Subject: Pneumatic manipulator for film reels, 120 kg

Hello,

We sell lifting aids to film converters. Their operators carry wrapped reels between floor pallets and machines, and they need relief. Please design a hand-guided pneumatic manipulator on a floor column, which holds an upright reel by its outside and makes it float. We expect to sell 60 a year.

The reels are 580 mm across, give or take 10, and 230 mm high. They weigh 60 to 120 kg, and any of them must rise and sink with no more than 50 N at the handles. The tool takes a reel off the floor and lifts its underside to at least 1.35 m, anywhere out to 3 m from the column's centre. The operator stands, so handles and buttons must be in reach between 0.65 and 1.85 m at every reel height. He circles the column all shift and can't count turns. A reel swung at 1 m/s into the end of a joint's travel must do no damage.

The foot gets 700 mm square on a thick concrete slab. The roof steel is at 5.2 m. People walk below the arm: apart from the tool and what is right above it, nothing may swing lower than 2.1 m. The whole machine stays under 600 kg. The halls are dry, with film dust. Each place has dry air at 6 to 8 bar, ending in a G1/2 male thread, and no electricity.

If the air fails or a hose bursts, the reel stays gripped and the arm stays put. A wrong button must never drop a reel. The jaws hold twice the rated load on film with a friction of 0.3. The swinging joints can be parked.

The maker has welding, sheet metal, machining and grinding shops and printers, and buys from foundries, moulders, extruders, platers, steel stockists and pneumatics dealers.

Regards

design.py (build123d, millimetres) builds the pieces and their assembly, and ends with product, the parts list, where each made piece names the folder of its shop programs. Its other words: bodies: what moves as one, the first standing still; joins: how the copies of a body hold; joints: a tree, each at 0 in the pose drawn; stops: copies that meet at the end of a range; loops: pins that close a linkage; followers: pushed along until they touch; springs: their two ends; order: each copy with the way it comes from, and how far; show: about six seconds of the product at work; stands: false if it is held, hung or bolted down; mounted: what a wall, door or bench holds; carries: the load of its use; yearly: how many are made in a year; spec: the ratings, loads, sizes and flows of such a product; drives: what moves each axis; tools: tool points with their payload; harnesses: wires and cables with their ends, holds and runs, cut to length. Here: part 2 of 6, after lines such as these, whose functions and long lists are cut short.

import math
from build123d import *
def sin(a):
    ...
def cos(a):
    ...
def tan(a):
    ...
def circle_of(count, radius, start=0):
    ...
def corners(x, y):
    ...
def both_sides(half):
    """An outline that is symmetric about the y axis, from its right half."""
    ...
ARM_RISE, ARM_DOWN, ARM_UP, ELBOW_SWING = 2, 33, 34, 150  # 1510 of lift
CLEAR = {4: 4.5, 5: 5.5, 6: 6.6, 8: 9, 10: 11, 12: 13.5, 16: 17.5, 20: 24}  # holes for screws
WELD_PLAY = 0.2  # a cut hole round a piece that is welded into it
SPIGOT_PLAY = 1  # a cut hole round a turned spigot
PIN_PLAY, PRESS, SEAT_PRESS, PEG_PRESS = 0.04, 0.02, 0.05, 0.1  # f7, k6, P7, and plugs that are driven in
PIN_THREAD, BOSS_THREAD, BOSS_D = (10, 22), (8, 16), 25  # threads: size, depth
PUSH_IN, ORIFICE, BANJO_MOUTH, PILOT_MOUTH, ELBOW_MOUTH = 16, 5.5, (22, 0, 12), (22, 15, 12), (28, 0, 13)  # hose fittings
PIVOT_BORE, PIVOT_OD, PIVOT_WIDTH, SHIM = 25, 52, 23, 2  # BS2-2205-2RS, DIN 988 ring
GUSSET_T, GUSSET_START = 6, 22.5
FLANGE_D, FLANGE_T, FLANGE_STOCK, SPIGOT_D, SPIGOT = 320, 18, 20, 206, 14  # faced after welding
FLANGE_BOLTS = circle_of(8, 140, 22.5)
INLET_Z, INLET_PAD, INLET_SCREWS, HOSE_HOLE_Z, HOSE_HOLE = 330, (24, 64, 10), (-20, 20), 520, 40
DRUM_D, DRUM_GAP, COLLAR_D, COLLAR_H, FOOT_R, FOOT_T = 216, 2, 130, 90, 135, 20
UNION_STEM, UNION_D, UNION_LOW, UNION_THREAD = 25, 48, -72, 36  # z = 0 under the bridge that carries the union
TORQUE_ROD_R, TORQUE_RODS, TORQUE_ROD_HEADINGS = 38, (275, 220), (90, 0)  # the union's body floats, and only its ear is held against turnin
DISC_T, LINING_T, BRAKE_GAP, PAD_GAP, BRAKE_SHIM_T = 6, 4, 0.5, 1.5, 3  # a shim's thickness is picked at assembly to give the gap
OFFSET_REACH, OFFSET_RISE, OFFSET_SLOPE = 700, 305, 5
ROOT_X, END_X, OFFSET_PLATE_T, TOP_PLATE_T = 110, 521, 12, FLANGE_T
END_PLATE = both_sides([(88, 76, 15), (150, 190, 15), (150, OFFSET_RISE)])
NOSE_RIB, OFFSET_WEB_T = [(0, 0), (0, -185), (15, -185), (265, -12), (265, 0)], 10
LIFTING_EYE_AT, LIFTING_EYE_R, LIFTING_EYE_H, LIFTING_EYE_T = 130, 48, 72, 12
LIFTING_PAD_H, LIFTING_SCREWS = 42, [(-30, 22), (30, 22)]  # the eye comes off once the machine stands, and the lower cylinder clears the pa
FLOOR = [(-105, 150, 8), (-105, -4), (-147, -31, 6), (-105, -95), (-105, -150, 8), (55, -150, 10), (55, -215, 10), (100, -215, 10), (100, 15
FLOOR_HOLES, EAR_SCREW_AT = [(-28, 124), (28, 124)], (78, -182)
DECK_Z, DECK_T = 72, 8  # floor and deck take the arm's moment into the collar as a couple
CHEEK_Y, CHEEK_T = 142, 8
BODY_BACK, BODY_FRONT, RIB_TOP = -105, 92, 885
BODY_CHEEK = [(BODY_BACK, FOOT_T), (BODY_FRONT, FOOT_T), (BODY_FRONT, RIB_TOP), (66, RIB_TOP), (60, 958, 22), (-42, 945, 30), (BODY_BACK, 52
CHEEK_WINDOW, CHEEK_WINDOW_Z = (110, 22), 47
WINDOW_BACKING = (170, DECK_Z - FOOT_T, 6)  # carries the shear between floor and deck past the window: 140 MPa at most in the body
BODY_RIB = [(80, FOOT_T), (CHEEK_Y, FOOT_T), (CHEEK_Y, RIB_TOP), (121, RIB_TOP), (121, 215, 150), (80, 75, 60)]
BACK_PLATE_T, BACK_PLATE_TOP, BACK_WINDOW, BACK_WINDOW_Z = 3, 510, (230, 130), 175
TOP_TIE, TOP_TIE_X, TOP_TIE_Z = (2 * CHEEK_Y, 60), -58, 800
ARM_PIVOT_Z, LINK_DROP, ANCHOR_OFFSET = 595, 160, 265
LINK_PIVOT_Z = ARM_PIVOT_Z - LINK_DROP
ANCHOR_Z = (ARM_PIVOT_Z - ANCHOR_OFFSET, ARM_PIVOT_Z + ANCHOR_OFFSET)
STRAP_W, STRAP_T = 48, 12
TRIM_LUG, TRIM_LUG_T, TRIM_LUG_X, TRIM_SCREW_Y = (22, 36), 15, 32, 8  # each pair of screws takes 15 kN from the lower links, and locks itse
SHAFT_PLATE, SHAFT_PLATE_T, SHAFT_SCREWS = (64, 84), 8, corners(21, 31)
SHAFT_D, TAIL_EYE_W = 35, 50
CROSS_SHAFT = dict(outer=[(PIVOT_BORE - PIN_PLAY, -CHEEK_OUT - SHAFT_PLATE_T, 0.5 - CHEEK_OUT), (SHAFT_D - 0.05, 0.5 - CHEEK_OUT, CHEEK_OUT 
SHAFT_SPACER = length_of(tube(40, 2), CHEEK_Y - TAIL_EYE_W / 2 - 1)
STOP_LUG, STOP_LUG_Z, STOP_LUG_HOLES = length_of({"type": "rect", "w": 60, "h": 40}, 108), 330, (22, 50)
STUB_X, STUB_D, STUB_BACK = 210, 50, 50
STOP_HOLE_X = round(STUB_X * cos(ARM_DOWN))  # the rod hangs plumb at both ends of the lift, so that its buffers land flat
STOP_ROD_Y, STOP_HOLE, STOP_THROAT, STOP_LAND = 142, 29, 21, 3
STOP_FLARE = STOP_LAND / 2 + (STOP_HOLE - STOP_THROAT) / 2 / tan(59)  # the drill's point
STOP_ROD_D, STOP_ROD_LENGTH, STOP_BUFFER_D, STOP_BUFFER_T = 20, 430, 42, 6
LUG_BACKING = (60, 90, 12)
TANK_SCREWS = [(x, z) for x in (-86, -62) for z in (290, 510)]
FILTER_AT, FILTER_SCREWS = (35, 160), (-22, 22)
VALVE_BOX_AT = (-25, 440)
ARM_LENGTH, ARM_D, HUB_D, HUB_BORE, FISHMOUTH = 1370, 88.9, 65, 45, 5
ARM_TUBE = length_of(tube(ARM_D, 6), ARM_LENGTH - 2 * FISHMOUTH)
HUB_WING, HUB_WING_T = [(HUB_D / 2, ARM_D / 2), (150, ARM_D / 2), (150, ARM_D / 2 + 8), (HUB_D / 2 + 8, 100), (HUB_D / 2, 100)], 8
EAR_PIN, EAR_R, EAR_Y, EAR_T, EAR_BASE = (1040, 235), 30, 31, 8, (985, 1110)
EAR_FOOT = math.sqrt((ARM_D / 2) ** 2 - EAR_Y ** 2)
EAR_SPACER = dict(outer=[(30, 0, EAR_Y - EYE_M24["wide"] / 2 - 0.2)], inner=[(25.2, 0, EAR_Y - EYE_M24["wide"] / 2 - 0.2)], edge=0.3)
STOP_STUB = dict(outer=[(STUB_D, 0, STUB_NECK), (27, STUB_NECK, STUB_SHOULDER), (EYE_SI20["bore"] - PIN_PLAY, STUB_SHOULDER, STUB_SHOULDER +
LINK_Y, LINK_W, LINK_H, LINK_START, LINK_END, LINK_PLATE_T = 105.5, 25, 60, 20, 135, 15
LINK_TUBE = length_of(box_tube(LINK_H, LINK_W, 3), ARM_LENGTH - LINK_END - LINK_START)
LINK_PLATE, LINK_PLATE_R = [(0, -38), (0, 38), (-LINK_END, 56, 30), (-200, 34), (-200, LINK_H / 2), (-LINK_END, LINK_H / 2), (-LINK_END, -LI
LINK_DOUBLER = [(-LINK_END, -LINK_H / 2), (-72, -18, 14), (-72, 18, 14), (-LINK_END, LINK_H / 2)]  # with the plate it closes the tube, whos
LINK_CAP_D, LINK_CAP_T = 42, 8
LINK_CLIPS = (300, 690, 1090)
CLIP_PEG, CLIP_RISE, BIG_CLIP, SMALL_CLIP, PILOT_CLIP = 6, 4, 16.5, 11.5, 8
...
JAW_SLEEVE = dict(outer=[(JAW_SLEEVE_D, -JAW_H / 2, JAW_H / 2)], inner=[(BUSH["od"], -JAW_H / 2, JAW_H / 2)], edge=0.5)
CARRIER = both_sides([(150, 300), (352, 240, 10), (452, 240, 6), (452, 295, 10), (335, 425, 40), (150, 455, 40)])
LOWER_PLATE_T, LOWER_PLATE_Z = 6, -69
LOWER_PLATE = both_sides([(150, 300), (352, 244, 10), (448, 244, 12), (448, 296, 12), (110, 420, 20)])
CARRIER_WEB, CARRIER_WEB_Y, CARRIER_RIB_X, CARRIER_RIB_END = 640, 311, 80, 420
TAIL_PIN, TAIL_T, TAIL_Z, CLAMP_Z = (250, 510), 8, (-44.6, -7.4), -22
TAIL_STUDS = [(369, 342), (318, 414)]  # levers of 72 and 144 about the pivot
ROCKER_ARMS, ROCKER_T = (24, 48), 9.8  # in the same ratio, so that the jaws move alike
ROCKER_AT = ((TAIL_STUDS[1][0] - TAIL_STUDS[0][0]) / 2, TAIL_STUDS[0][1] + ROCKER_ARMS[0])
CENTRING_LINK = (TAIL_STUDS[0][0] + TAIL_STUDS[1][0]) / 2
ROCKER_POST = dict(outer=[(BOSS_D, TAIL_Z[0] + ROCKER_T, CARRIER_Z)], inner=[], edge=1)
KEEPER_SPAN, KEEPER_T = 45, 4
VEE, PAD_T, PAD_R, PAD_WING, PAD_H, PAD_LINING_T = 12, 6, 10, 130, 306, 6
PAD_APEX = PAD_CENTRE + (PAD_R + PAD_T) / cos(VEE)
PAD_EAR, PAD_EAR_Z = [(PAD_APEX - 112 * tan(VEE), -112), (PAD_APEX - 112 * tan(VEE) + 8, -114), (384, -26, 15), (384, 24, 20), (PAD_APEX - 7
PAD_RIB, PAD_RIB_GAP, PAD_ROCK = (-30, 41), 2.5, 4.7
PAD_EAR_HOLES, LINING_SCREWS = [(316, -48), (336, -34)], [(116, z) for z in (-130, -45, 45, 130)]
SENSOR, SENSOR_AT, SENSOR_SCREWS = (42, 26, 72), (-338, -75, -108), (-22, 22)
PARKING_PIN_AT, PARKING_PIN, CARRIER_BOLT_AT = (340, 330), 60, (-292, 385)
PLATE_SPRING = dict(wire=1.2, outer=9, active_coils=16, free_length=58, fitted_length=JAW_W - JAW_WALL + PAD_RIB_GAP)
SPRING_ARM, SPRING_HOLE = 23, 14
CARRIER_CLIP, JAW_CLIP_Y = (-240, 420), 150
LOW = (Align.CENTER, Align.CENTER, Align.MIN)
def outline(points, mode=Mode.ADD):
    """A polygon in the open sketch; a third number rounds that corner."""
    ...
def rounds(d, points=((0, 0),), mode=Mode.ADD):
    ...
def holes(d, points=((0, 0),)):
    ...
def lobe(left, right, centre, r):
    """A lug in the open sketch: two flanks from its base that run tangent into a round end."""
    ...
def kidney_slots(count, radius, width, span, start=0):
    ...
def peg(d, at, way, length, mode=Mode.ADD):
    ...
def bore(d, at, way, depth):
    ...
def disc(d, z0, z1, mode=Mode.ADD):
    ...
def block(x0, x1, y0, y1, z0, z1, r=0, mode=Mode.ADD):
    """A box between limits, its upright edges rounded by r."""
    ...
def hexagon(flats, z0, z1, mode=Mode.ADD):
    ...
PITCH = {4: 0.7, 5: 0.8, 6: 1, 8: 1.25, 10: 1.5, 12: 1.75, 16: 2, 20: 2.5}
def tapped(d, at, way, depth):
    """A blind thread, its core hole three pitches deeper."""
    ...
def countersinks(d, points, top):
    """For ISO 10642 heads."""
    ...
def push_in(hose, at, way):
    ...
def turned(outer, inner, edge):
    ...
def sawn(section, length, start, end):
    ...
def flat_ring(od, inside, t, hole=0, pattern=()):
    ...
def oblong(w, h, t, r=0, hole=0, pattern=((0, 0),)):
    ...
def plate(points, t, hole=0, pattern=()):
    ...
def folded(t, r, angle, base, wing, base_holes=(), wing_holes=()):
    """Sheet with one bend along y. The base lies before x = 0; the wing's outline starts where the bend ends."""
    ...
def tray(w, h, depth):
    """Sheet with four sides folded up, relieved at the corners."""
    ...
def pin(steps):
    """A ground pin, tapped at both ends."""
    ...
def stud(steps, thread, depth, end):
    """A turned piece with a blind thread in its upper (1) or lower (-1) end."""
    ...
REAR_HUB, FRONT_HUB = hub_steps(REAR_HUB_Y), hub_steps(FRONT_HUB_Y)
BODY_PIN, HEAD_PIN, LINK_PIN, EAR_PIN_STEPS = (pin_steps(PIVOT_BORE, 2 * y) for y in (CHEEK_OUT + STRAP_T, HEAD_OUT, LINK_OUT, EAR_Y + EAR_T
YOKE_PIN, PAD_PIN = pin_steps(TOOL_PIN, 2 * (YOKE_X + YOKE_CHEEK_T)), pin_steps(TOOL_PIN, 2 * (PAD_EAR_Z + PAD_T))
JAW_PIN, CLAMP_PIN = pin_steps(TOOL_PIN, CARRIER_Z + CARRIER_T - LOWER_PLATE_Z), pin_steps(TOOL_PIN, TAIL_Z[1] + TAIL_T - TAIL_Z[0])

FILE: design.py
def make_offset_top_plate():
    back = END_X + OFFSET_PLATE_T - OFFSET_REACH
    with BuildPart() as piece:
        with BuildSketch():
            lobe((back, END_PLATE[2][0]), (back, -END_PLATE[2][0]), (0, 0), FLANGE_D / 2)
            holes(SPIGOT_D + SPIGOT_PLAY)
            holes(CLEAR[16], FLANGE_BOLTS)
        extrude(amount=TOP_PLATE_T)
    return piece.part


def make_offset_nose_rib():
    return plate(NOSE_RIB, OFFSET_WEB_T)


def make_lifting_pad():
    half = LIFTING_EYE_R + 4
    return plate([(-half, 0), (half, 0), (half, LIFTING_PAD_H, 8), (-half, LIFTING_PAD_H, 8)], LIFTING_EYE_T, 10, LIFTING_SCREWS)


def make_lifting_eye():
    with BuildPart() as piece:
        with BuildSketch():
            lobe((-LIFTING_EYE_R - 4, 3), (LIFTING_EYE_R + 4, 3), (0, LIFTING_EYE_H), LIFTING_EYE_R)
            holes(56, [(0, LIFTING_EYE_H)])
            holes(CLEAR[10], LIFTING_SCREWS)
        extrude(amount=LIFTING_EYE_T)
    return piece.part


# ================================================================ body
def make_body_floor():
    with BuildPart() as piece:
        with BuildSketch():
            outline(FLOOR)
            holes(COLLAR_D + WELD_PLAY)
            holes(10, [*FLOOR_HOLES, EAR_SCREW_AT])
        extrude(amount=FOOT_T)
    return piece.part


def make_body_deck():
    back, front = BODY_BACK + BACK_PLATE_T, BODY_FRONT - GUSSET_T
    return plate([(back, -CHEEK_Y), (front, -CHEEK_Y), (front, CHEEK_Y), (back, CHEEK_Y)], DECK_T, COLLAR_D + WELD_PLAY, [(0, 0)])


def body_cheek(service_side):
    with BuildPart() as piece:
        with BuildSketch():
            outline(BODY_CHEEK)
            holes(PIVOT_BORE, [(0, ARM_PIVOT_Z)])
            with Locations((0, LINK_PIVOT_Z)):
                SlotOverall(PIVOT_BORE + 10, PIVOT_BORE + 2, mode=Mode.SUBTRACT)  # room to trim the drift
            holes(8, [(0, ARM_PIVOT_Z - LINK_DROP / 2)])
            for z in ANCHOR_Z:
                holes(SHAFT_D + 1, [(0, z)])
                holes(8, [(x, z + y) for x, y in SHAFT_SCREWS])
            with Locations((0, CHEEK_WINDOW_Z)):
                RectangleRounded(*CHEEK_WINDOW, 4, mode=Mode.SUBTRACT)
            if service_side:
                holes(6, TANK_SCREWS + [(FILTER_AT[0] + x, FILTER_AT[1] + 55) for x in FILTER_SCREWS])
        extrude(amount=CHEEK_T)
    return piece.part


def make_body_cheek():
    return body_cheek(False)


def make_service_cheek():
    return body_cheek(True)


def make_window_backing():
    return oblong(*WINDOW_BACKING)


def make_body_rib():
    return plate(BODY_RIB, GUSSET_T)


def make_back_plate():
    with BuildPart() as piece:
        with BuildSketch():
            outline(both_sides([(CHEEK_Y, FOOT_T), (CHEEK_Y, BACK_PLATE_TOP)]))
            with Locations((0, BACK_WINDOW_Z)):
                RectangleRounded(*BACK_WINDOW, 25, mode=Mode.SUBTRACT)
            holes(CLEAR[8], [(VALVE_BOX_AT[0] - x, VALVE_BOX_AT[1] + y) for x, y in CABINET_SCREWS])
        extrude(amount=BACK_PLATE_T)
    return piece.part


def make_top_tie():
    return oblong(*TOP_TIE, GUSSET_T, hole=24, pattern=[(-90, 0), (0, 0), (90, 0)])


def make_stop_lug():
    with BuildPart() as piece:
        add(sawn(**STOP_LUG))
        half, z = STOP_LUG["section"]["w"] / 2, STOP_HOLE_X - BODY_FRONT
        with BuildSketch(Plane.XZ):  # the rod rocks in a short throat
            outline(both_sides([(half, z), (half, z + STOP_HOLE / 2), (STOP_FLARE, z + STOP_HOLE / 2), (STOP_LAND / 2, z + STOP_THROAT / 2)]))
        revolve(axis=Axis((0, 0, z), (1, 0, 0)), mode=Mode.SUBTRACT)
        for along in STOP_LUG_HOLES:
            bore(6, (0, -half, along), (0, 1, 0), 2 * half)
    return piece.part


def make_lug_backing():
    return oblong(*LUG_BACKING)


def make_trim_lug():
    w, h = TRIM_LUG
    return plate([(0, -h / 2), (w, -h / 2, 8), (w, h / 2, 8), (0, h / 2)], TRIM_LUG_T, 12, [(TRIM_SCREW_Y, 0)])


def make_pivot_strap():
    with BuildPart() as piece:
        with BuildSketch():
            RectangleRounded(STRAP_W, LINK_DROP + STRAP_W + 8, 16)
            holes(PIVOT_BORE, [(0, -LINK_DROP / 2), (0, LINK_DROP / 2)])
            SlotOverall(CLEAR[8] + 3, CLEAR[8], mode=Mode.SUBTRACT)
        extrude(amount=STRAP_T)
    return piece.part


def make_shaft_plate():
    with BuildPart() as piece:
        with BuildSketch():
            RectangleRounded(*SHAFT_PLATE, 10)
            holes(36, [(-42, 0), (42, 0)])
            holes(PIVOT_BORE)
            holes(CLEAR[8], SHAFT_SCREWS)
        extrude(amount=SHAFT_PLATE_T)
    return piece.part


def make_cross_shaft():
    return turned(**CROSS_SHAFT)


def make_shaft_spacer():
    return sawn(**SHAFT_SPACER)


def make_body_pin():
    return pin(BODY_PIN)


# ================================================================ parallelogram
def make_arm_tube():
    with BuildPart() as piece:
        add(sawn(**ARM_TUBE))
        for d, x in ((HUB_D, 0), (HUB_D, ARM_LENGTH), (STUB_D, STUB_X)):
            bore(d, (0, -ARM_D, x - FISHMOUTH), (0, 1, 0), 2 * ARM_D)
    return piece.part


def make_rear_hub():
    return turned(**REAR_HUB)


def make_front_hub():
    return turned(**FRONT_HUB)


def make_hub_wing():
    return plate(HUB_WING, HUB_WING_T)


def make_arm_ear():
    with BuildPart() as piece:
        with BuildSketch():
            lobe(*[(x - EAR_PIN[0], EAR_FOOT) for x in EAR_BASE], (0, EAR_PIN[1]), EAR_R)
            holes(PIVOT_BORE, [(0, EAR_PIN[1])])
        extrude(amount=EAR_T)
    return piece.part


def make_ear_spacer():
    return turned(**EAR_SPACER)


def make_ear_pin():
    return pin(EAR_PIN_STEPS)


def make_stop_stub():
    return stud(STOP_STUB, *PIN_THREAD, 1)


def make_link_tube():
    with BuildPart() as piece:
        add(sawn(**LINK_TUBE))
        bore(HUB_D, (0, -LINK_W, -LINK_START), (0, 1, 0), 2 * LINK_W)
        for x in LINK_CLIPS:
            bore(CLIP_PEG, (-LINK_H / 2, 0, x - LINK_START), (1, 0, 0), 10)
            for step in (20, 45):
                bore(5, (0, -LINK_W, x + step), (0, 1, 0), 2 * LINK_W)
    return piece.part


def make_link_plate():
    with BuildPart() as piece:
        with BuildSketch():
            outline(LINK_PLATE)
            Circle(LINK_PLATE_R)
            holes(PIVOT_BORE)
        extrude(amount=LINK_PLATE_T)
    return piece.part


def make_link_doubler():
    return plate(LINK_DOUBLER, LINK_W - LINK_PLATE_T)


def make_link_pin():
    return pin(LINK_PIN)


def make_link_cap():
    with BuildPart() as piece:
        disc(LINK_CAP_D, 0, LINK_CAP_T)
        countersinks(10, [(0, 0)], LINK_CAP_T)
    return piece.part


# ================================================================ elbow head
def make_head_cheek():
    with BuildPart() as piece:
        with BuildSketch():
            outline(HEAD_CHEEK)
            rounds(96, [(0, -LINK_DROP)])
            holes(PIVOT_BORE)
            holes(HUB_D + WELD_PLAY, [(0, -LINK_DROP)])
            holes(8, STOP_BRACKET_SCREWS)
            holes(6, [CHEEK_SCREW_AT])
            holes(CLEAR[6], [(COVER_SCREW_X, WEB_Z[0] + WEB_T / 2)])
        extrude(amount=HEAD_T)
    return piece.part


def make_head_boss():
    return turned(**HEAD_BOSS)


def make_head_pin():
    return pin(HEAD_PIN)


def cover_plan(inset, back, play=0):
    nose, side, facet = COVER_NOSE - inset, HEAD_Y - inset - play, COVER_FACET - inset * 0.6
    return [(back, -side), (nose - facet, -side), (nose, facet - side), (nose, side - facet), (nose - facet, side), (back, side)]


def make_head_web():
    with BuildPart() as piece:
        with BuildSketch():
            outline(cover_plan(COVER_WALL, 40, COVER_PLAY))
            outline([(25, -HEAD_Y), (HEAD_FRONT, -HEAD_Y), (HEAD_FRONT, HEAD_Y), (25, HEAD_Y)])
            holes(SLEEVE_D + WELD_PLAY, [(ELBOW_X, 0)])
            holes(HEAD_CLIP_HOLE, [HEAD_CLIP_AT])
            holes(12, STOP_WEB_SCREWS)
            holes(8, [(ELBOW_X + BRAKE_AHEAD + x, y) for x, y in BRAKE_PLATE_SCREWS])
        extrude(amount=WEB_T)
        for x, y in STOP_DOWELS:
            bore(STOP_DOWEL_HOLE, (x, y, WEB_T), (0, 0, -1), STOP_DOWEL_DEPTH)
        tapped(6, (COVER_NOSE - COVER_WALL, 0, WEB_T / 2), (-1, 0, 0), 11)
        for side in (-1, 1):
            tapped(6, (COVER_SCREW_X, side * (HEAD_Y - COVER_WALL - COVER_PLAY), WEB_T / 2), (0, -side, 0), 11)
    return piece.part


def make_elbow_sleeve():
    return turned(**ELBOW_SLEEVE)

def make_elbow_cover():
    top, (heel_x, heel_z) = WEB_Z[1] + WEB_T, COVER_HEEL
    floor = Plane((heel_x, 0, heel_z), z_dir=(heel_z - COVER_KNEE, 0, COVER_NOSE - heel_x))
    with BuildPart() as room:
        with BuildSketch(Plane.XY.offset(top)):
            outline(cover_plan(COVER_WALL, 0))
        extrude(amount=heel_z - top - 50)
        split(bisect_by=floor.offset(COVER_WALL))
    with BuildPart() as piece:
        with BuildSketch(Plane.XY.offset(top)):
            outline(cover_plan(0, heel_x))
        extrude(amount=heel_z - top - 10)
        split(bisect_by=floor)
        add(room.part, mode=Mode.SUBTRACT)
        block(0, HEAD_FRONT + 1, -HEAD_OUT, HEAD_OUT, WEB_Z[0] - 2, top, mode=Mode.SUBTRACT)
        for z in WEB_Z:
            bore(CLEAR[6], (COVER_NOSE, 0, z + WEB_T / 2), (-1, 0, 0), COVER_WALL)
        bore(CLEAR[6], (COVER_SCREW_X, -HEAD_Y, WEB_Z[0] + WEB_T / 2), (0, 1, 0), 2 * HEAD_Y)
    return piece.part


def make_brake_plate():
    with BuildPart() as piece:
        with BuildSketch():
            outline(BRAKE_PLATE)
            holes(SLEEVE_D + 10, [(-BRAKE_AHEAD, 0)])
            holes(BRAKE_PAD_D + 0.6, [(0, -ELBOW_BRAKE_R)])  # guides the pad
            holes(CLEAR[8], BRAKE_PLATE_SCREWS + [(x, y - ELBOW_BRAKE_R) for x, y in corners(ELBOW_BRAKE["holes"], ELBOW_BRAKE["holes"])])
            holes(8, ANVIL_SCREWS)
        extrude(amount=BRAKE_PLATE_T)
    return piece.part


def make_anvil_spacer():
    return plate(ANVIL_SPACER, ANVIL_SPACER_T, CLEAR[8], ANVIL_SCREWS)


def make_anvil_shim():
    return plate(ANVIL_SPACER, BRAKE_SHIM_T, CLEAR[8], ANVIL_SCREWS)


def make_elbow_anvil():
    with BuildPart() as piece:
        add(plate(both_sides([(23, -192, 4), (23, -126, 10)]), ANVIL_T))
        countersinks(8, ANVIL_SCREWS, ANVIL_T)
    return piece.part


def pad_steps(height, d=BRAKE_PAD_D, size=10):
    return dict(outer=[(size, -12, -3.15), (round(size - 1.5 * PITCH[size], 1), -3.15, 0), (d, 0, height)], inner=[], edge=0.8)


ELBOW_PAD_H = ELBOW_Z - ELBOW_FLANGE_T - DISC_T - PAD_GAP - LINING_T - BRAKE_ROD_OUT - WEB_Z[1] - WEB_T
TOOL_PAD_H = TOOL_DISC_Z - PAD_GAP - LINING_T - BRAKE_ROD_OUT - TOOL_BRAKE["length"] - CALIPER_BASE_T - YOKE_Z
ELBOW_PAD, TOOL_PAD, SWIVEL_PAD = pad_steps(ELBOW_PAD_H), pad_steps(TOOL_PAD_H), pad_steps(ELBOW_PAD_H, SWIVEL_PAD_D, SWIVEL_BRAKE["thread"])


def make_elbow_brake_pad():
    return turned(**ELBOW_PAD)


def make_tool_brake_pad():
    return turned(**TOOL_PAD)


def make_pad_lining():
    with BuildPart() as piece:
        disc(BRAKE_PAD_D - 2, 0, LINING_T)
    return piece.part


def make_swivel_brake_pad():
    return turned(**SWIVEL_PAD)


def make_swivel_pad_lining():
    with BuildPart() as piece:
        disc(SWIVEL_PAD_D - 2, 0, LINING_T)
    return piece.part


def stop_bracket_sheet(side):
    """x runs up the cheek to the bend, y along the arm."""
    t, bend, (y0, y1), (screw_x, screw_y) = STOP_BRACKET_T, STOP_BRACKET_BEND, STOP_WING, STOP_WING_SCREWS[0]
    base = [(0, y0), (48 - bend, y0, 12), (48 - bend, 34, 12), (72 - bend, 34, 10), (-4, y1), (0, y1)]
    wing = [(0, y0), (28, y0, 10), (28, y1, 10), (0, y1)]
    base, wing = ([(p[0], side * p[1], *p[2:]) for p in points] for points in (base, wing))
    return dict(t=t, r=t, angle=90, base=base, wing=wing, base_holes=[(CLEAR[8], z - bend, side * x) for x, z in STOP_BRACKET_SCREWS], wing_holes=[(8, HEAD_OUT - t - screw_y, side * screw_x)])


STOP_BRACKETS = {side: stop_bracket_sheet(side) for side in (-1, 1)}


def make_buffer_peg():
    return turned(**BUFFER_PEG)


def make_left_stop_bracket():
    return folded(**STOP_BRACKETS[-1])


def make_right_stop_bracket():
    return folded(**STOP_BRACKETS[1])


def make_stop_bridge():
    with BuildPart() as piece:
        add(plate(STOP_BRIDGE, STOP_BRIDGE_T, CLEAR[8], STOP_WING_SCREWS))
        countersinks(12, STOP_WEB_SCREWS, STOP_BRIDGE_T)
        for x, y in STOP_DOWELS:
            bore(STOP_DOWEL_HOLE, (x, y, 0), (0, 0, 1), STOP_DOWEL_DEPTH)
    return piece.part


def make_stop_dowel():
    return turned([(STOP_DOWEL_D, 0, STOP_DOWEL_L)], [], 0.6)


BUFFER_SEATS = [Plane((BUFFER_X, side * BUFFER_Y, BUFFER_Z), (0, 0, 1), (sin(BUFFER_SPLAY), side * cos(BUFFER_SPLAY), 0)) for side in (1, -1)]


def make_stop_block():
    """A wedge with a seat for each buffer; its origin is the arm's front pivot."""
    with BuildPart() as piece:
        with BuildSketch(Plane.XY.offset(STOP_BLOCK_Z)):
            outline(STOP_BLOCK)
        extrude(amount=STOP_BLOCK_H)
        split(bisect_by=Plane((STOP_BLOCK_FRONT, 0, STOP_BLOCK_Z), z_dir=(-cos(STOP_BLOCK_LEAN), 0, -sin(STOP_BLOCK_LEAN))))
        split(bisect_by=Plane((0, 0, 0), z_dir=(sin(ARM_DOWN), 0, cos(ARM_DOWN))).offset(STOP_BLOCK_CLEAR))
        for seat in BUFFER_SEATS:
            bore(BUFFER_PEG_FOOT + WELD_PLAY, seat.origin, -seat.z_dir, BUFFER_PEG_SEAT)
    return piece.part


def make_elbow_buffer():
    with BuildPart() as piece:
        disc(BUFFER_D, 0, BUFFER_H)
        with Locations(-Plane.XY):
            CounterSinkHole(BUFFER_BORE / 2, BUFFER_MOUTH / 2, BUFFER_BORE_DEPTH, 90)  # the mouth leads the peg's head in, and clears its weld
    return piece.part


# ================================================================ forearm
def make_elbow_spindle():
    with BuildPart() as piece:
        add(turned(**ELBOW_SPINDLE))  # M70 x 2 for a KMFE 14 nut
        for x, y in ELBOW_DISC_SCREWS:
            bore(6, (x, y, 0), (0, 0, -1), ELBOW_FLANGE_T)
    return piece.part


def make_forearm_root():
    with BuildPart() as piece:
        with BuildSketch():
            Circle(ROOT_R)
            outline(ROOT_TONGUE)
            holes(ELBOW_SPINDLE["outer"][-1][0] + WELD_PLAY)
            holes(ROOT_WINDOW, [(ROOT_WINDOW_X, 0)])
        extrude(amount=ROOT_T)
    return piece.part


def make_stop_dog():
    return sawn(**STOP_DOG)  # bevel-welded under the root's nose, and dressed flush where the buffers meet it


def make_elbow_disc():
    with BuildPart() as piece:
        with BuildSketch():
            Circle(ELBOW_DISC_D / 2)
            holes(ELBOW_SEAL[0] + 1)
            kidney_slots(6, 104, 36, 28)
        extrude(amount=DISC_T)
        countersinks(6, ELBOW_DISC_SCREWS, DISC_T)
    return piece.part


def make_forearm_boom():
    with BuildPart() as piece:
        add(sawn(**FOREARM_BOOM))
        bore(BOOM_HOLE, (FOREARM / 2, 0, FOREARM_HEEL), (-1, 0, 0), 10)  # for the hoses
    return piece.part


def make_forearm_cap():
    return oblong(FOREARM, FOREARM, CAP_T, 6)


def make_forearm_brace():
    return sawn(**FOREARM_BRACE)


def make_forearm_joint_plate():
    return oblong(FOREARM / cos(WRIST_MITRE), FOREARM, JOINT_T, 8, 72)


def make_forearm_upright():
    return sawn(**FOREARM_UPRIGHT)


def make_forearm_flange():
    with BuildSketch() as seat:  # the union's body floats in it, held against turning by its flats
        Circle(TOOL_UNION_D / 2 + UNION_FLOAT)
        Rectangle(TOOL_UNION_FLATS + 2 * UNION_FLOAT, TOOL_FLANGE_D, mode=Mode.INTERSECT)
    with BuildPart() as piece:
        with BuildSketch():
            Circle(TOOL_FLANGE_D / 2)
            add(seat.sketch, mode=Mode.SUBTRACT)
            holes(CLEAR[8], TOOL_BOLTS)
        extrude(amount=TOOL_FLANGE_T)
    return piece.part


# ================================================================ tool swivel and yoke
def make_tool_housing():
    with BuildPart() as piece:
        add(turned(**TOOL_HOUSING))
        for x, y in TOOL_BOLTS:
            bore(CLEAR[8], (x, y, 0), (0, 0, -1), HOUSING_FLANGE)
        for x, y in TOOL_DISC_SCREWS:
            tapped(5, (x, y, -HOUSING_H), (0, 0, 1), 12)
        bore(6, (0, 0, GREASE_PLUG_Z), (cos(GREASE_PLUG_HEADING), sin(GREASE_PLUG_HEADING), 0), HOUSING_D)
    return piece.part


def make_tool_spindle():
    with BuildPart() as piece:
        add(turned(**TOOL_SPINDLE))  # M45 x 1.5 at both ends
        bore(CLEAR[8], (0, 0, HUB_SCREW_Z), (0, -1, 0), YOKE_HUB_D)  # the hub's lock screw enters it
        bore(TOOL_UNION_THREAD, (0, 0, TOOL_UNION_SEAT), (0, 0, -1), TOOL_UNION_DEPTH)  # M27 x 2 for the union's stem
    return piece.part


def make_tool_disc():
    return flat_ring(TOOL_DISC_D, TOOL_SEAL[0] + 5, DISC_T, TOOL_DISC_HOLE, TOOL_DISC_SCREWS)


def make_yoke_hub():
    with BuildPart() as piece:
        add(turned(**YOKE_HUB))
        bore(8, (0, 0, HUB_SCREW_Z), (0, -1, 0), YOKE_HUB_D)
        bore(HUB_HOLE, (0, 0, HUB_HOLE_Z), (cos(HUB_HOLE_HEADING), sin(HUB_HOLE_HEADING), 0), YOKE_HUB_D)
    return piece.part


TOOL_BRAKE_SCREWS = [(TOOL_BRAKE_X - TOOL_BRAKE["holes"], side * TOOL_BRAKE["holes"]) for side in (-1, 1)]


def make_yoke_plate():
    with BuildPart() as piece:
        with BuildSketch():
            outline(YOKE_PLATE)
            holes(12, [(0, y) for y in PLUMB_SCREWS])
            holes(HOSE_HOLE)  # a finger leads the hoses out of the hub through it
            holes(CLEAR[8], TOOL_BRAKE_SCREWS)
        extrude(amount=YOKE_T)
    return piece.part


def make_yoke_cheek():
    drop = YOKE_Z - YOKE_T - HANGER_Z
    with BuildPart() as piece:
        with BuildSketch():
            lobe((55, drop), (-55, drop), (0, 0), 28)
            holes(TOOL_PIN)
        extrude(amount=YOKE_CHEEK_T)
    return piece.part


def make_yoke_pin():
    return pin(YOKE_PIN)


def make_caliper_base():
    return oblong(66, 2 * CALIPER_Y, CALIPER_BASE_T, hole=CLEAR[8], pattern=[(x - TOOL_BRAKE_X, y) for x, y in TOOL_BRAKE_SCREWS])


def make_caliper_cheek():
    with BuildPart() as piece:
        add(plate(CALIPER_CHEEK, CALIPER_T, CLEAR[5], [*CALIPER_SCREWS, CALIPER_TIE]))
        bore(14, (TOOL_BRAKE_X, CALIPER_BASE_T + 7, 0), (0, 0, 1), CALIPER_T)  # for the hose fitting
    return piece.part


def make_caliper_hook():
    return plate(CALIPER_HOOK, HOOK_T, 5, CALIPER_SCREWS)


def make_tool_anvil():
    return oblong(40, 2 * (CALIPER_Y - HOOK_T), ANVIL_T)


# ================================================================ post, cabinet and handles
def make_hanger_tube():
    with BuildPart() as piece:
        add(sawn(**HANGER_TUBE))
        bore(HANGER_SLEEVE_D, (0, -POST / 2, -HANGER_NOSE), (0, 1, 0), POST)
    return piece.part


def make_hanger_cap():
    return oblong(POST + 2, POST + 2, CAP_T, 6, CLEAR[4], circle_of(4, 17))


def make_plumb_pad():
    return oblong(*PLUMB_PAD, 4)


def make_hanger_sleeve():
    return turned(**HANGER_SLEEVE)


def make_post_tube():
    with BuildPart() as piece:
        add(sawn(**POST_TUBE))
        for z in POST_CLIPS:
            bore(CLIP_PEG, (0, -POST / 2, HANGER_Z - z), (0, 1, 0), 10)
    return piece.part


def make_post_foot():
    return oblong(*POST_FOOT, POST_FOOT_T, 16, CLEAR[10], FOOT_SCREWS)


def make_front_gusset():
    return plate(FRONT_GUSSET, GUSSET_T)


def make_rear_gusset():
    return plate(REAR_GUSSET, GUSSET_T, CLEAR[10], GRIP_VALVE_SCREWS)


def make_cabinet_boss():
    return stud(CABINET_BOSS, *BOSS_THREAD, 1)


def make_cabinet():
    with BuildPart() as piece:
        add(tray(*CABINET))
        for x, y in CABINET_SCREWS:
            bore(CLEAR[8], (x, y, 0), (0, 0, 1), CABINET_T)
        for d, side, ports in ((TOP_HOLE, 1, TOP_PORTS), (LOW_HOLE, -1, LOW_PORTS)):
            for x in ports:
                bore(d, (x, 0, PORT_Z), (0, side, 0), CABINET[1])
        for d, places in ((CLEAR[5], WALL_SCREWS), (SPARE_PORT_D, SPARE_PORTS)):
            for y, z in places:
                bore(d, (0, y, z), (-1, 0, 0), CABINET[0])
    return piece.part


def make_cabinet_door():
    with BuildPart() as piece:  # held by one knob, without hinges
        add(tray(*DOOR))
        disc(CLEAR[6], 0, CABINET_T, Mode.SUBTRACT)
    return piece.part


def make_handle_hoop():
    half, height = HANDLE_WIDTH / 2, HANDLE_TOP - HANDLE_LOW
    with BuildPart() as piece:
        with BuildLine(Plane.XZ) as path:
            FilletPolyline((-half, 0), (-half, height), (half, height), (half, 0), radius=HANDLE_BEND)
        with BuildSketch():
            rounds(HANDLE_D, [(-half, 0)])
            holes(HANDLE_D - 2 * HANDLE_WALL, [(-half, 0)])
        sweep(path=path.line)
        for x in (-HOOP_CLIP_X, HOOP_CLIP_X):
            bore(CLIP_PEG, (x, 0, height), (0, 0, 1), HANDLE_D)
    return piece.part


def handle_rail(clip_z):
    with BuildPart() as piece:
        add(sawn(**HANDLE_RAIL))
        for z in clip_z:
            bore(CLIP_PEG, (0, 0, z - HANDLE_LOW), (0, 1, 0), RAIL)
    return piece.part


def make_handle_rail():
    return handle_rail(RAIL_CLIP_Z)


def make_rail_cap():
    return plate(both_sides([(RAIL / 2, -RAIL / 2, 3), (22, HANDLE_Y - HANDLE_D / 2 - RAIL_Y)]), RAIL_CAP_T)


def make_upper_stay():
    return sawn(**UPPER_STAY)


def make_lower_stay():
    return sawn(**LOWER_STAY)


def make_cross_rod():
    return sawn(**CROSS_ROD)


def make_stay_plate():
    return oblong(*CLAMP_PLATE, CLAMP_PLATE_T, 6, 8, CLAMP_SCREWS)


def make_clamp_plate():
    return oblong(*CLAMP_PLATE, CLAMP_PLATE_T, 6, CLEAR[8], CLAMP_SCREWS)


BAR_SCREWS = [(side * x, y) for x, y in ((HANDLE_WIDTH / 2, HANDLE_Y), (RAIL_X, RAIL_Y)) for side in (1, -1)]


def make_bottom_bar():
    return plate(BOTTOM_BAR, BOTTOM_BAR_T, CLEAR[8], BAR_SCREWS)


def make_box_saddle():
    """Draws a button box against its rail; y = 0 is the back of the box."""
    with BuildPart() as piece:
        with BuildSketch():
            outline(both_sides([(RAIL / 2 + 0.3, -RAIL), (RAIL / 2 + 0.3, -1), (41, -1), (41, -SADDLE_FOOT, 3), (22, -SADDLE_FOOT, 2), (20, -RAIL - 7, 6)]))
        extrude(amount=SADDLE_T)
        for x in (-SADDLE_SCREW_X, SADDLE_SCREW_X):
            bore(CLEAR[4], (x, 0, SADDLE_T / 2), (0, -1, 0), SADDLE_FOOT)
    return piece.part


# ================================================================ gripper
JAW_PIVOTS = [JAW_PIVOT, (-JAW_PIVOT[0], JAW_PIVOT[1])]
KEEPER_SCREWS = [(side * (JAW_PIVOT[0] - KEEPER_SPAN), JAW_PIVOT[1]) for side in (1, -1)]
ROCKER_PINS = [(ROCKER_AT[0], y) for _, y in reversed(TAIL_STUDS)]
TAIL_PINS = [TAIL_STUDS[1], (-TAIL_STUDS[0][0], TAIL_STUDS[0][1])]


def make_carrier_plate():
    with BuildPart() as piece:
        with BuildSketch():
            outline(CARRIER)
            holes(TOOL_PIN, JAW_PIVOTS)
            holes(10, [(x, y + POST_Y) for x, y in FOOT_SCREWS])
            holes(8, [PARKING_PIN_AT, CARRIER_BOLT_AT])
            holes(CLIP_PEG, [CARRIER_CLIP])
        extrude(amount=CARRIER_T)
    return piece.part


def make_carrier_lower_plate():
    with BuildPart() as piece:
        with BuildSketch():
            outline(LOWER_PLATE)
            holes(TOOL_PIN, JAW_PIVOTS)
            holes(6, KEEPER_SCREWS)
            with Locations((ROCKER_AT[0], ROCKER_PINS[0][1])):
                SlotOverall(2 * sum(ROCKER_ARMS) + 22, 22, rotation=90, mode=Mode.SUBTRACT)  # way in for the rocker's screws
        extrude(amount=LOWER_PLATE_T)
    return piece.part


def make_carrier_web():
    return plate(both_sides([(CARRIER_WEB / 2, LOWER_PLATE_Z + LOWER_PLATE_T), (CARRIER_WEB / 2, CARRIER_Z)]), LOWER_PLATE_T)


def make_carrier_rib():
    low = LOWER_PLATE_Z + LOWER_PLATE_T
    return plate([(CARRIER_WEB_Y, low), (392, low), (392, -25, 8), (CARRIER_RIB_END, 0), (CARRIER_RIB_END, CARRIER_Z), (CARRIER_WEB_Y, CARRIER_Z)], LOWER_PLATE_T)


def make_carrier_strut():
    low = LOWER_PLATE_Z + LOWER_PLATE_T
    return plate([(CARRIER_WEB_Y, -25), (360, -25, 8), (360, low), (CARRIER_RIB_END, low), (CARRIER_RIB_END, CARRIER_Z), (CARRIER_WEB_Y, CARRIER_Z)], LOWER_PLATE_T)


def make_rocker_post():
    return stud(ROCKER_POST, *BOSS_THREAD, -1)


def make_rocker():
    with BuildPart() as piece:
        with BuildSketch():
            with Locations((0, (ROCKER_ARMS[1] - ROCKER_ARMS[0]) / 2)):
                SlotCenterToCenter(sum(ROCKER_ARMS), 22, rotation=90)
            holes(10)
            holes(8, [(0, -ROCKER_ARMS[0]), (0, ROCKER_ARMS[1])])
        extrude(amount=ROCKER_T)
    return piece.part


def make_centring_link():
    ends = [(0, 0), (CENTRING_LINK, 0)]
    with BuildPart() as piece:
        with BuildSketch():
            outline([(0, -7), (CENTRING_LINK, -7), (CENTRING_LINK, 7), (0, 7)])
            rounds(24, ends)
            holes(10, ends)
        extrude(amount=ROCKER_T)
    return piece.part


def make_jaw_boss():
    with BuildPart() as piece:
        add(sawn(**JAW_BOSS))
        disc(BUSH["od"], 0, JAW_BOSS["length"], Mode.SUBTRACT)
    return piece.part


def make_jaw_arm():
    with BuildPart() as piece:
        add(sawn(**JAW_ARM))
        bore(CLIP_PEG, (0, 0, JAW_PIVOT[1] - JAW_W / 2 - JAW_CLIP_Y), (-1, 0, 0), JAW_W)
    return piece.part


def make_jaw_finger():
    with BuildPart() as piece:
        add(sawn(**JAW_FINGER))
        bore(JAW_SLEEVE_D, (0, -JAW_H / 2, JAW_FINGER["length"] - JAW_TIP), (0, 1, 0), JAW_H)
        for d, side in ((SPRING_HOLE, -1), (5, 1)):
            bore(d, (0, 0, JAW_FINGER["length"] - JAW_TIP + SPRING_ARM), (side, 0, 0), JAW_W)
    return piece.part


def make_plate_spring():
    return flat_ring(PLATE_SPRING["outer"], PLATE_SPRING["outer"] - 2 * PLATE_SPRING["wire"], PLATE_SPRING["fitted_length"])


def make_jaw_sleeve():
    return turned(**JAW_SLEEVE)

def make_jaw_tail():
    """About the jaw's pivot; its notch takes the corner of the boss."""
    half, end = JAW_W / 2, (TAIL_PIN[0] - JAW_PIVOT[0], TAIL_PIN[1] - JAW_PIVOT[1])
    with BuildPart() as piece:
        with BuildSketch():
            lobe((-half - 10, -half + 5), (half - 5, half + 8), end, 21)
            outline([(-half - 10, -half + 5), (half - 5, -half + 5), (half - 5, half + 8)])
            Rectangle(JAW_W, JAW_W, mode=Mode.SUBTRACT)
            holes(TOOL_PIN, [end])
            holes(8, [(x - JAW_PIVOT[0], y - JAW_PIVOT[1]) for x, y in TAIL_STUDS])
        extrude(amount=TAIL_T)
    return piece.part


def make_jaw_pin():
    return stud(JAW_PIN, *PIN_THREAD, -1)


def make_clamp_pin():
    return pin(CLAMP_PIN)


def make_pad_pin():
    return pin(PAD_PIN)


def make_keeper_plate():
    with BuildPart() as piece:
        with BuildSketch():
            with Locations((-KEEPER_SPAN / 2, 0)):
                SlotCenterToCenter(KEEPER_SPAN, 30)
            holes(CLEAR[10])
            holes(CLEAR[6], [(-KEEPER_SPAN, 0)])
        extrude(amount=KEEPER_T)
    return piece.part


def pad_wing(way):
    return [(0, -PAD_H / 2), (way * PAD_WING, -PAD_H / 2, 16), (way * PAD_WING, PAD_H / 2, 16), (0, PAD_H / 2)]


JAW_PLATE = dict(t=PAD_T, r=PAD_R, angle=2 * VEE, base=pad_wing(-1), wing=pad_wing(1), base_holes=[(4, -x, y) for x, y in LINING_SCREWS], wing_holes=[(4, x, y) for x, y in LINING_SCREWS])


def make_jaw_plate():
    return folded(**JAW_PLATE)


def make_jaw_lining():
    with BuildPart() as piece:  # bonded, and screwed along its free edge against peeling
        add(plate(pad_wing(1), PAD_LINING_T))
        countersinks(4, LINING_SCREWS, PAD_LINING_T)
    return piece.part


def make_jaw_bracket():
    with BuildPart() as piece:
        add(plate(PAD_EAR, PAD_T, CLEAR[6], PAD_EAR_HOLES))
        bore(TOOL_PIN, (PAD_PIN_X, 0, 0), (0, 0, 1), PAD_T)
    return piece.part


def make_jaw_bracket_rib():
    return plate([(PAD_RIB[0], -PAD_EAR_Z), (PAD_RIB[1], -PAD_EAR_Z), (PAD_RIB[1], PAD_EAR_Z), (PAD_RIB[0], PAD_EAR_Z)], PAD_T)


def make_sensor_tab():
    inner = -SENSOR_AT[0] - PAD_APEX - (SENSOR_AT[1] + SENSOR[1] / 2 + KEEPER_T) * tan(VEE)
    return plate([(-16, -34, 6), (inner, -34), (inner, 34), (-16, 34, 6)], KEEPER_T, 4, [(0, z) for z in SENSOR_SCREWS])


# ================================================================ standard parts
CAP_HEAD = {4: (7, 3), 5: (8.5, 4), 6: (10, 5), 8: (13, 6), 10: (16, 8), 16: (24, 14)}  # diameter, key
BUTTON_HEAD = {5: (9.5, 2.75, 3), 6: (10.5, 3.3, 4), 8: (14, 4.4, 5), 10: (17.5, 5.5, 6)}  # diameter, height, key
HEX = {5: (8, 4.7, 6.2), 8: (13, 6.8, 9.2), 12: (18, 10.8, 14.4), 16: (24, 14.8, 19.6), 20: (30, 18, 0)}  # flats, nut, lock nut


def make_cap_screw(d, length):
    head, key = CAP_HEAD[d]
    with BuildPart() as piece:
        disc(d, -length, 0)
        disc(head, 0, d)
        chamfer(piece.edges().group_by(Axis.Z)[-1], d / 10)
        hexagon(key, d / 2, d, Mode.SUBTRACT)
    return piece.part


def make_button_screw(d, length):
    head, height, key = BUTTON_HEAD[d]
    with BuildPart() as piece:
        with BuildSketch(Plane.XZ):
            outline([(0, -length), (d / 2, -length), (d / 2, 0), (head / 2, 0), (head / 2, height * 0.2), (head * 0.4, height * 0.65), (head * 0.23, height), (0, height)])
        revolve(axis=Axis.Z)
        hexagon(key, height * 0.4, height, Mode.SUBTRACT)
    return piece.part


def make_countersunk_screw(d, length):
    with BuildPart() as piece:
        with BuildSketch(Plane.XZ):
            outline([(0, -length), (d / 2, -length), (d / 2, -0.62 * d), (1.12 * d, 0), (0, 0)])
        revolve(axis=Axis.Z)
        hexagon(round(0.62 * d), -0.4 * d, 0, Mode.SUBTRACT)
    return piece.part


def make_hex_bolt(d, length):
    with BuildPart() as piece:
        disc(d, -length, 0)
        hexagon(HEX[d][0], 0, 0.625 * d)
    return piece.part


def make_threaded_rod(d, length, key=0):
    with BuildPart() as piece:
        disc(d, -length, 0)
        chamfer(piece.edges().filter_by(GeomType.CIRCLE), 0.6)
        if key:
            hexagon(key, -key, 0, Mode.SUBTRACT)
    return piece.part


def make_nut(d, locking=False):
    flats, height, locked = HEX[d]
    with BuildPart() as piece:
        hexagon(flats, 0, height)
        if locking:
            disc(0.88 * flats, height, locked)
        disc(d, 0, 2 * d, Mode.SUBTRACT)
    return piece.part


def make_weld_nut():
    with BuildPart() as piece:
        hexagon(14, 0, 6.5)
        disc(8, 0, 6.5, Mode.SUBTRACT)
    return piece.part


def make_flanged_lock_nut():
    with BuildPart() as piece:
        disc(42.8, 0, 3)
        hexagon(30, 0, 19)
        disc(26, 19, 23.5)
        disc(STOP_ROD_D, 0, 24, Mode.SUBTRACT)
    return piece.part


def make_jam_nut():
    with BuildPart() as piece:
        hexagon(30, 0, 10)
        disc(STOP_ROD_D, 0, 10, Mode.SUBTRACT)
    return piece.part


def make_blanking_plug():
    with BuildPart() as piece:
        disc(SPARE_PORT_D + 3, 0, 1)
        disc(SPARE_PORT_D, -CABINET_T, 0)
        disc(SPARE_PORT_D + 1.5, -CABINET_T - 2, -CABINET_T)
    return piece.part


def make_caliper_tie():
    with BuildPart() as piece:
        hexagon(8, -CALIPER_Y, CALIPER_Y)
        for side in (-1, 1):
            bore(5, (0, 0, side * CALIPER_Y), (0, 0, -side), 10)
    return piece.part


SHOULDER, SHOULDER_SCREW = 10, {6: (5, 9.5, 10, 4.5), 10: (8, 13, 16, 7)}  # ISO 7379: thread and its length, head and its height


def make_shoulder_screw(d):
    size, length, head, height = SHOULDER_SCREW[d]
    with BuildPart() as piece:
        disc(head, 0, height)
        disc(d - 0.03, -SHOULDER, 0)
        disc(size, -SHOULDER - length, 0)
        hexagon(d / 2, 0.4 * height, height, Mode.SUBTRACT)
    return piece.part


def make_lock_nut(d, od, height):
    with BuildPart() as piece:
        with BuildSketch():
            Circle(od / 2)
            holes(d)
            with PolarLocations(od / 2, 4):
                Rectangle(od / 16, od / 12, mode=Mode.SUBTRACT)
        extrude(amount=height)
    return piece.part


def make_seal(d, od, w):
    r, h = d / 2, (od - d) / 2
    ring = [(0.93, 0), (1, 0.1), (1, 0.9), (0.93, 1), (0.76, 1), (0.72, 0.28)]
    lip = [(0.3, 0.28), (0.36, 0.88), (0.23, 0.95), (0, 0.72), (0.22, 0)]
    with BuildPart() as piece:
        with BuildSketch(Plane.XZ):
            outline([(r + a * h, b * w) for a, b in ring] + [(r + a * w, b * w) for a, b in lip])
        revolve(axis=Axis.Z)
    return piece.part


def make_cup(size):
    """Outer ring of a taper roller bearing, its back on z = 0."""
    with BuildPart() as piece:
        disc(size["od"], 0, size["c"])
        Cone(0.04 - size["apex"] * tan(size["angle"]), 0.04 + (size["c"] - size["apex"]) * tan(size["angle"]), size["c"], align=LOW, mode=Mode.SUBTRACT)
    return piece.part


def make_cone(size):
    """Inner ring with its rollers and cage."""
    t, b, roller, half = size["t"], size["b"], size["roller"], size["angle"] - size["lean"]
    long, low, high = 0.68 * b, t - 0.87 * b, t - 0.19 * b
    r_low, r_high = ((z - size["apex"]) * tan(size["lean"] - half) + 0.05 for z in (low, high))
    cage, flare = (size["bore"] + size["od"]) / 4 + 0.2 * roller, 0.41 * b * tan(size["lean"])
    with BuildPart() as piece:
        with Locations((0, 0, (low + high) / 2)):
            Cone(cage - flare, cage + flare, 0.82 * b)
            Cone(cage - flare - 0.12 * roller, cage + flare - 0.12 * roller, 0.82 * b, mode=Mode.SUBTRACT)
        with Locations(*[Rot(0, 0, 360 * k / size["count"]) * Pos(0, 0, size["apex"]) * Rot(0, size["lean"], 0) * Pos(0, 0, size["s"]) for k in range(size["count"])]):
            Cone((size["s"] - long / 2) * tan(half), (size["s"] + long / 2) * tan(half), long)
        with BuildSketch(Plane.XZ):
            outline([(size["bore"] / 2, t - b), (r_low + 0.12 * roller, t - b), (r_low + 0.12 * roller, low), (r_low, low), (r_high, high), (r_high + 0.35 * roller, high), (r_high + 0.35 * roller, t), (size["bore"] / 2, t)])
        revolve(axis=Axis.Z)
    return piece.part


def make_pivot_outer_ring():
    with BuildPart() as piece:
        disc(PIVOT_OD, -PIVOT_WIDTH, 0)
        disc(45, -PIVOT_WIDTH, 0, Mode.SUBTRACT)
        disc(45, 0.8 - PIVOT_WIDTH, -0.8)  # rollers and seals
        disc(32.2, -PIVOT_WIDTH, 0, Mode.SUBTRACT)
    return piece.part


def make_pivot_inner_ring():
    return turned([(32, -PIVOT_WIDTH, 0)], [(PIVOT_BORE, -PIVOT_WIDTH, 0)], 0.5)


def make_flanged_bush():
    with BuildPart() as piece:
        disc(BUSH["od"] + SEAT_PRESS, BUSH["wall"] - BUSH["length"], 0)
        disc(BUSH["flange"], 0, BUSH["wall"])
        disc(BUSH["bore"], -BUSH["length"], BUSH["wall"], Mode.SUBTRACT)
    return piece.part


def make_rod_end(size):
    with BuildPart() as piece:
        Cylinder(size["head"] / 2, size["eye"], rotation=(90, 0, 0))
        fillet(piece.edges().filter_by(GeomType.CIRCLE), size["eye"] * 0.15)
        disc(size["neck"], -size["reach"], -(size["ball"] + size["head"]) / 4)
        hexagon(size["flats"], -size["reach"], size["hex"] - size["reach"])
        disc(size["thread"], -size["reach"], size["tapped"] - size["reach"], Mode.SUBTRACT)
        for side in (-1, 1):
            bore(0.7 * size["ball"] + 0.3 * size["head"], (0, side * 0.45 * size["eye"], 0), (0, side, 0), 0.1 * size["eye"])
        Sphere(size["ball"] / 2 + 0.03, mode=Mode.SUBTRACT)
    return piece.part


def make_rod_end_ball(size):
    with BuildPart() as piece:
        Sphere(size["ball"] / 2)
        Box(size["ball"], size["wide"], size["ball"], mode=Mode.INTERSECT)
        Cylinder(size["bore"] / 2, size["wide"], rotation=(90, 0, 0), mode=Mode.SUBTRACT)
    return piece.part


def cylinder_port(size, front):
    """Mouth and direction of a port: in the side of a thick cap or of the front cap, else in the rear face."""
    if front or size["plate"] == size["wall"]:
        return (-size["cap"] / 2, 0, size["front"] - size["plate"] / 2 if front else size["rear"] + size["plate"] / 2), (-1, 0, 0)
    return (size["bore"] * 0.34, 0, size["rear"]), (0, 0, -1)


PORT_THREAD, BRAKE_THREAD = 16.66, 9.73  # G3/8 and G1/8


def make_cylinder_barrel(size):
    half, rear, front, cap, wall = size["cap"] / 2, size["rear"], size["front"], size["plate"], size["wall"]
    pin_d, eye_d, eye_w = size["eye"]
    with BuildPart() as piece:
        with BuildSketch(Plane.XY.offset(rear)):
            outline(both_sides([(half * 0.68, 4 - half, 6), (half - 4, -half * 0.68, 6), (half - 4, half * 0.68, 6), (half * 0.68, half - 4, 6)]))
        extrude(amount=front - rear)
        for z in (rear, front - cap):
            block(-half, half, -half, half, z, z + cap, half / 4)
        disc(size["nose"][0], front, front + size["nose"][1])
        if cap < wall:  # ribbed cast caps with corner screws
            with Locations(*[Pos(0, 0, front) * Rot(0, 0, a) for a in (45, 135)]):
                Box(1.75 * half, 12, 10, align=LOW)
            for x, y in corners(0.78 * half, 0.78 * half):
                peg(19, (x, y, front), (0, 0, 1), 11)
                bore(9, (x, y, front + 4), (0, 0, 1), 7)
        peg(eye_d, (0, -eye_w / 2, 0), (0, 1, 0), eye_w)
        block(-eye_d * 0.4, eye_d * 0.4, 2 - eye_w / 2, eye_w / 2 - 2, 0, rear, 8)
        bore(pin_d, (0, -eye_w / 2, 0), (0, 1, 0), eye_w)
        disc(size["bore"], rear + wall, front - wall, Mode.SUBTRACT)
        disc(size["rod"] + 0.2, front - wall, front + size["nose"][1], Mode.SUBTRACT)
        for end in (False, True):
            at, way = map(Vector, cylinder_port(size, end))
            bore(PORT_THREAD, at, -way, 11)
            bore(9, at, -way, 26)
            bore(8, at - way * 20, (0, 0, -1 if end else 1), wall)
    return piece.part


def make_cylinder_rod(size):
    """Piston and rod; the origin is the centre of the rod end that it carries."""
    end, low = size["end"], size["rear"] + size["wall"] - size["shortest"]
    with BuildPart() as piece:
        disc(size["bore"] - 0.2, low, low + size["front"] - size["rear"] - 2 * size["wall"] - size["stroke"])
        disc(size["rod"], low, -end["reach"])
        disc(end["thread"], low, end["tapped"] - end["reach"] - 3)
    return piece.part


def make_port_fitting(hose, height, piloted=False):
    """A banjo on a G3/8 port, its push-in mouth toward +x; a blocking or check valve has its pilot's mouth beside it."""
    with BuildPart() as piece:
        disc(PORT_THREAD, -9, 0)
        disc(22, 0, height - 5)
        hexagon(17, height - 5, height)
        push_in(hose, BANJO_MOUTH, (-1, 0, 0))
        if piloted:
            block(-6, 6, 0, PILOT_MOUTH[1] + 6, 6, 18)
            push_in(4, PILOT_MOUTH, (-1, 0, 0))
        disc(8, -9, 16, Mode.SUBTRACT)
        bore(hose * 0.6, (0, 0, 12), (1, 0, 0), 12)
    return piece.part


def make_silencer():
    with BuildPart() as piece:
        disc(PORT_THREAD, -9, 0)
        hexagon(19, 0, 4)
        disc(15, 4, 9)
        disc(5, -9, 9, Mode.SUBTRACT)
    return piece.part


def make_brake_cylinder(size):
    """Its front face lies on z = 0."""
    half, length = size["side"] / 2, size["length"]
    with BuildPart() as piece:
        block(-half, half, -half, half, -length, 0, 6)
        with Locations((0, 0, -length / 2)), PolarLocations(half, 4):
            Box(5, size["side"] * 0.55, length - 26, mode=Mode.SUBTRACT)
        disc(size["bore"], 14 - length, -12, Mode.SUBTRACT)
        disc(size["rod"] + 0.1, -12, 0, Mode.SUBTRACT)
        depth = 16 if size["hole"] in PITCH else length / 2
        for x, y in corners(size["holes"], size["holes"]):
            bore(size["hole"], (x, y, 0), (0, 0, -1), depth)
            bore(size["hole"], (x, y, -length), (0, 0, 1), depth)
        bore(BRAKE_THREAD, (-half, 0, 7 - length), (1, 0, 0), 7)
        bore(4, (-half, 0, 7 - length), (1, 0, 0), 18)
        bore(3, (15 - half, 0, 7 - length), (0, 0, 1), 8)
    return piece.part


def make_brake_fitting():
    with BuildPart() as piece:
        disc(BRAKE_THREAD, -5, 0)
        push_in(6, (0, 0, 0), (0, 0, 1))
        hexagon(4, -5, 0, Mode.SUBTRACT)
    return piece.part


def make_brake_piston(size):
    with BuildPart() as piece:
        disc(size["bore"] - 0.2, 14 - size["length"], 32 - size["length"])
        disc(size["rod"], 14 - size["length"], BRAKE_ROD_OUT)
        disc(size["thread"], BRAKE_ROD_OUT - 16, BRAKE_ROD_OUT, Mode.SUBTRACT)
    return piece.part


def make_union_body(passages):
    with BuildPart() as piece:
        disc(UNION_D, UNION_LOW, -11)
        block(0, TORQUE_ROD_R + 10, -10, 10, UNION_LOW + 20, UNION_LOW + 25, 4)
        bore(CLEAR[8], (TORQUE_ROD_R, 0, UNION_LOW), (0, 0, 1), 30)
        disc(UNION_THREAD + 0.1, UNION_LOW + 15, 0, Mode.SUBTRACT)
        disc(UNION_THREAD + 6.1, -24.1, -15.9, Mode.SUBTRACT)
        for hose, y in passages:  # their ring grooves are left out
            push_in(hose, (0, y, UNION_LOW), (0, 0, -1))
            bore(0.75 * hose, (0, y, UNION_LOW), (0, 0, 1), 15)
    return piece.part
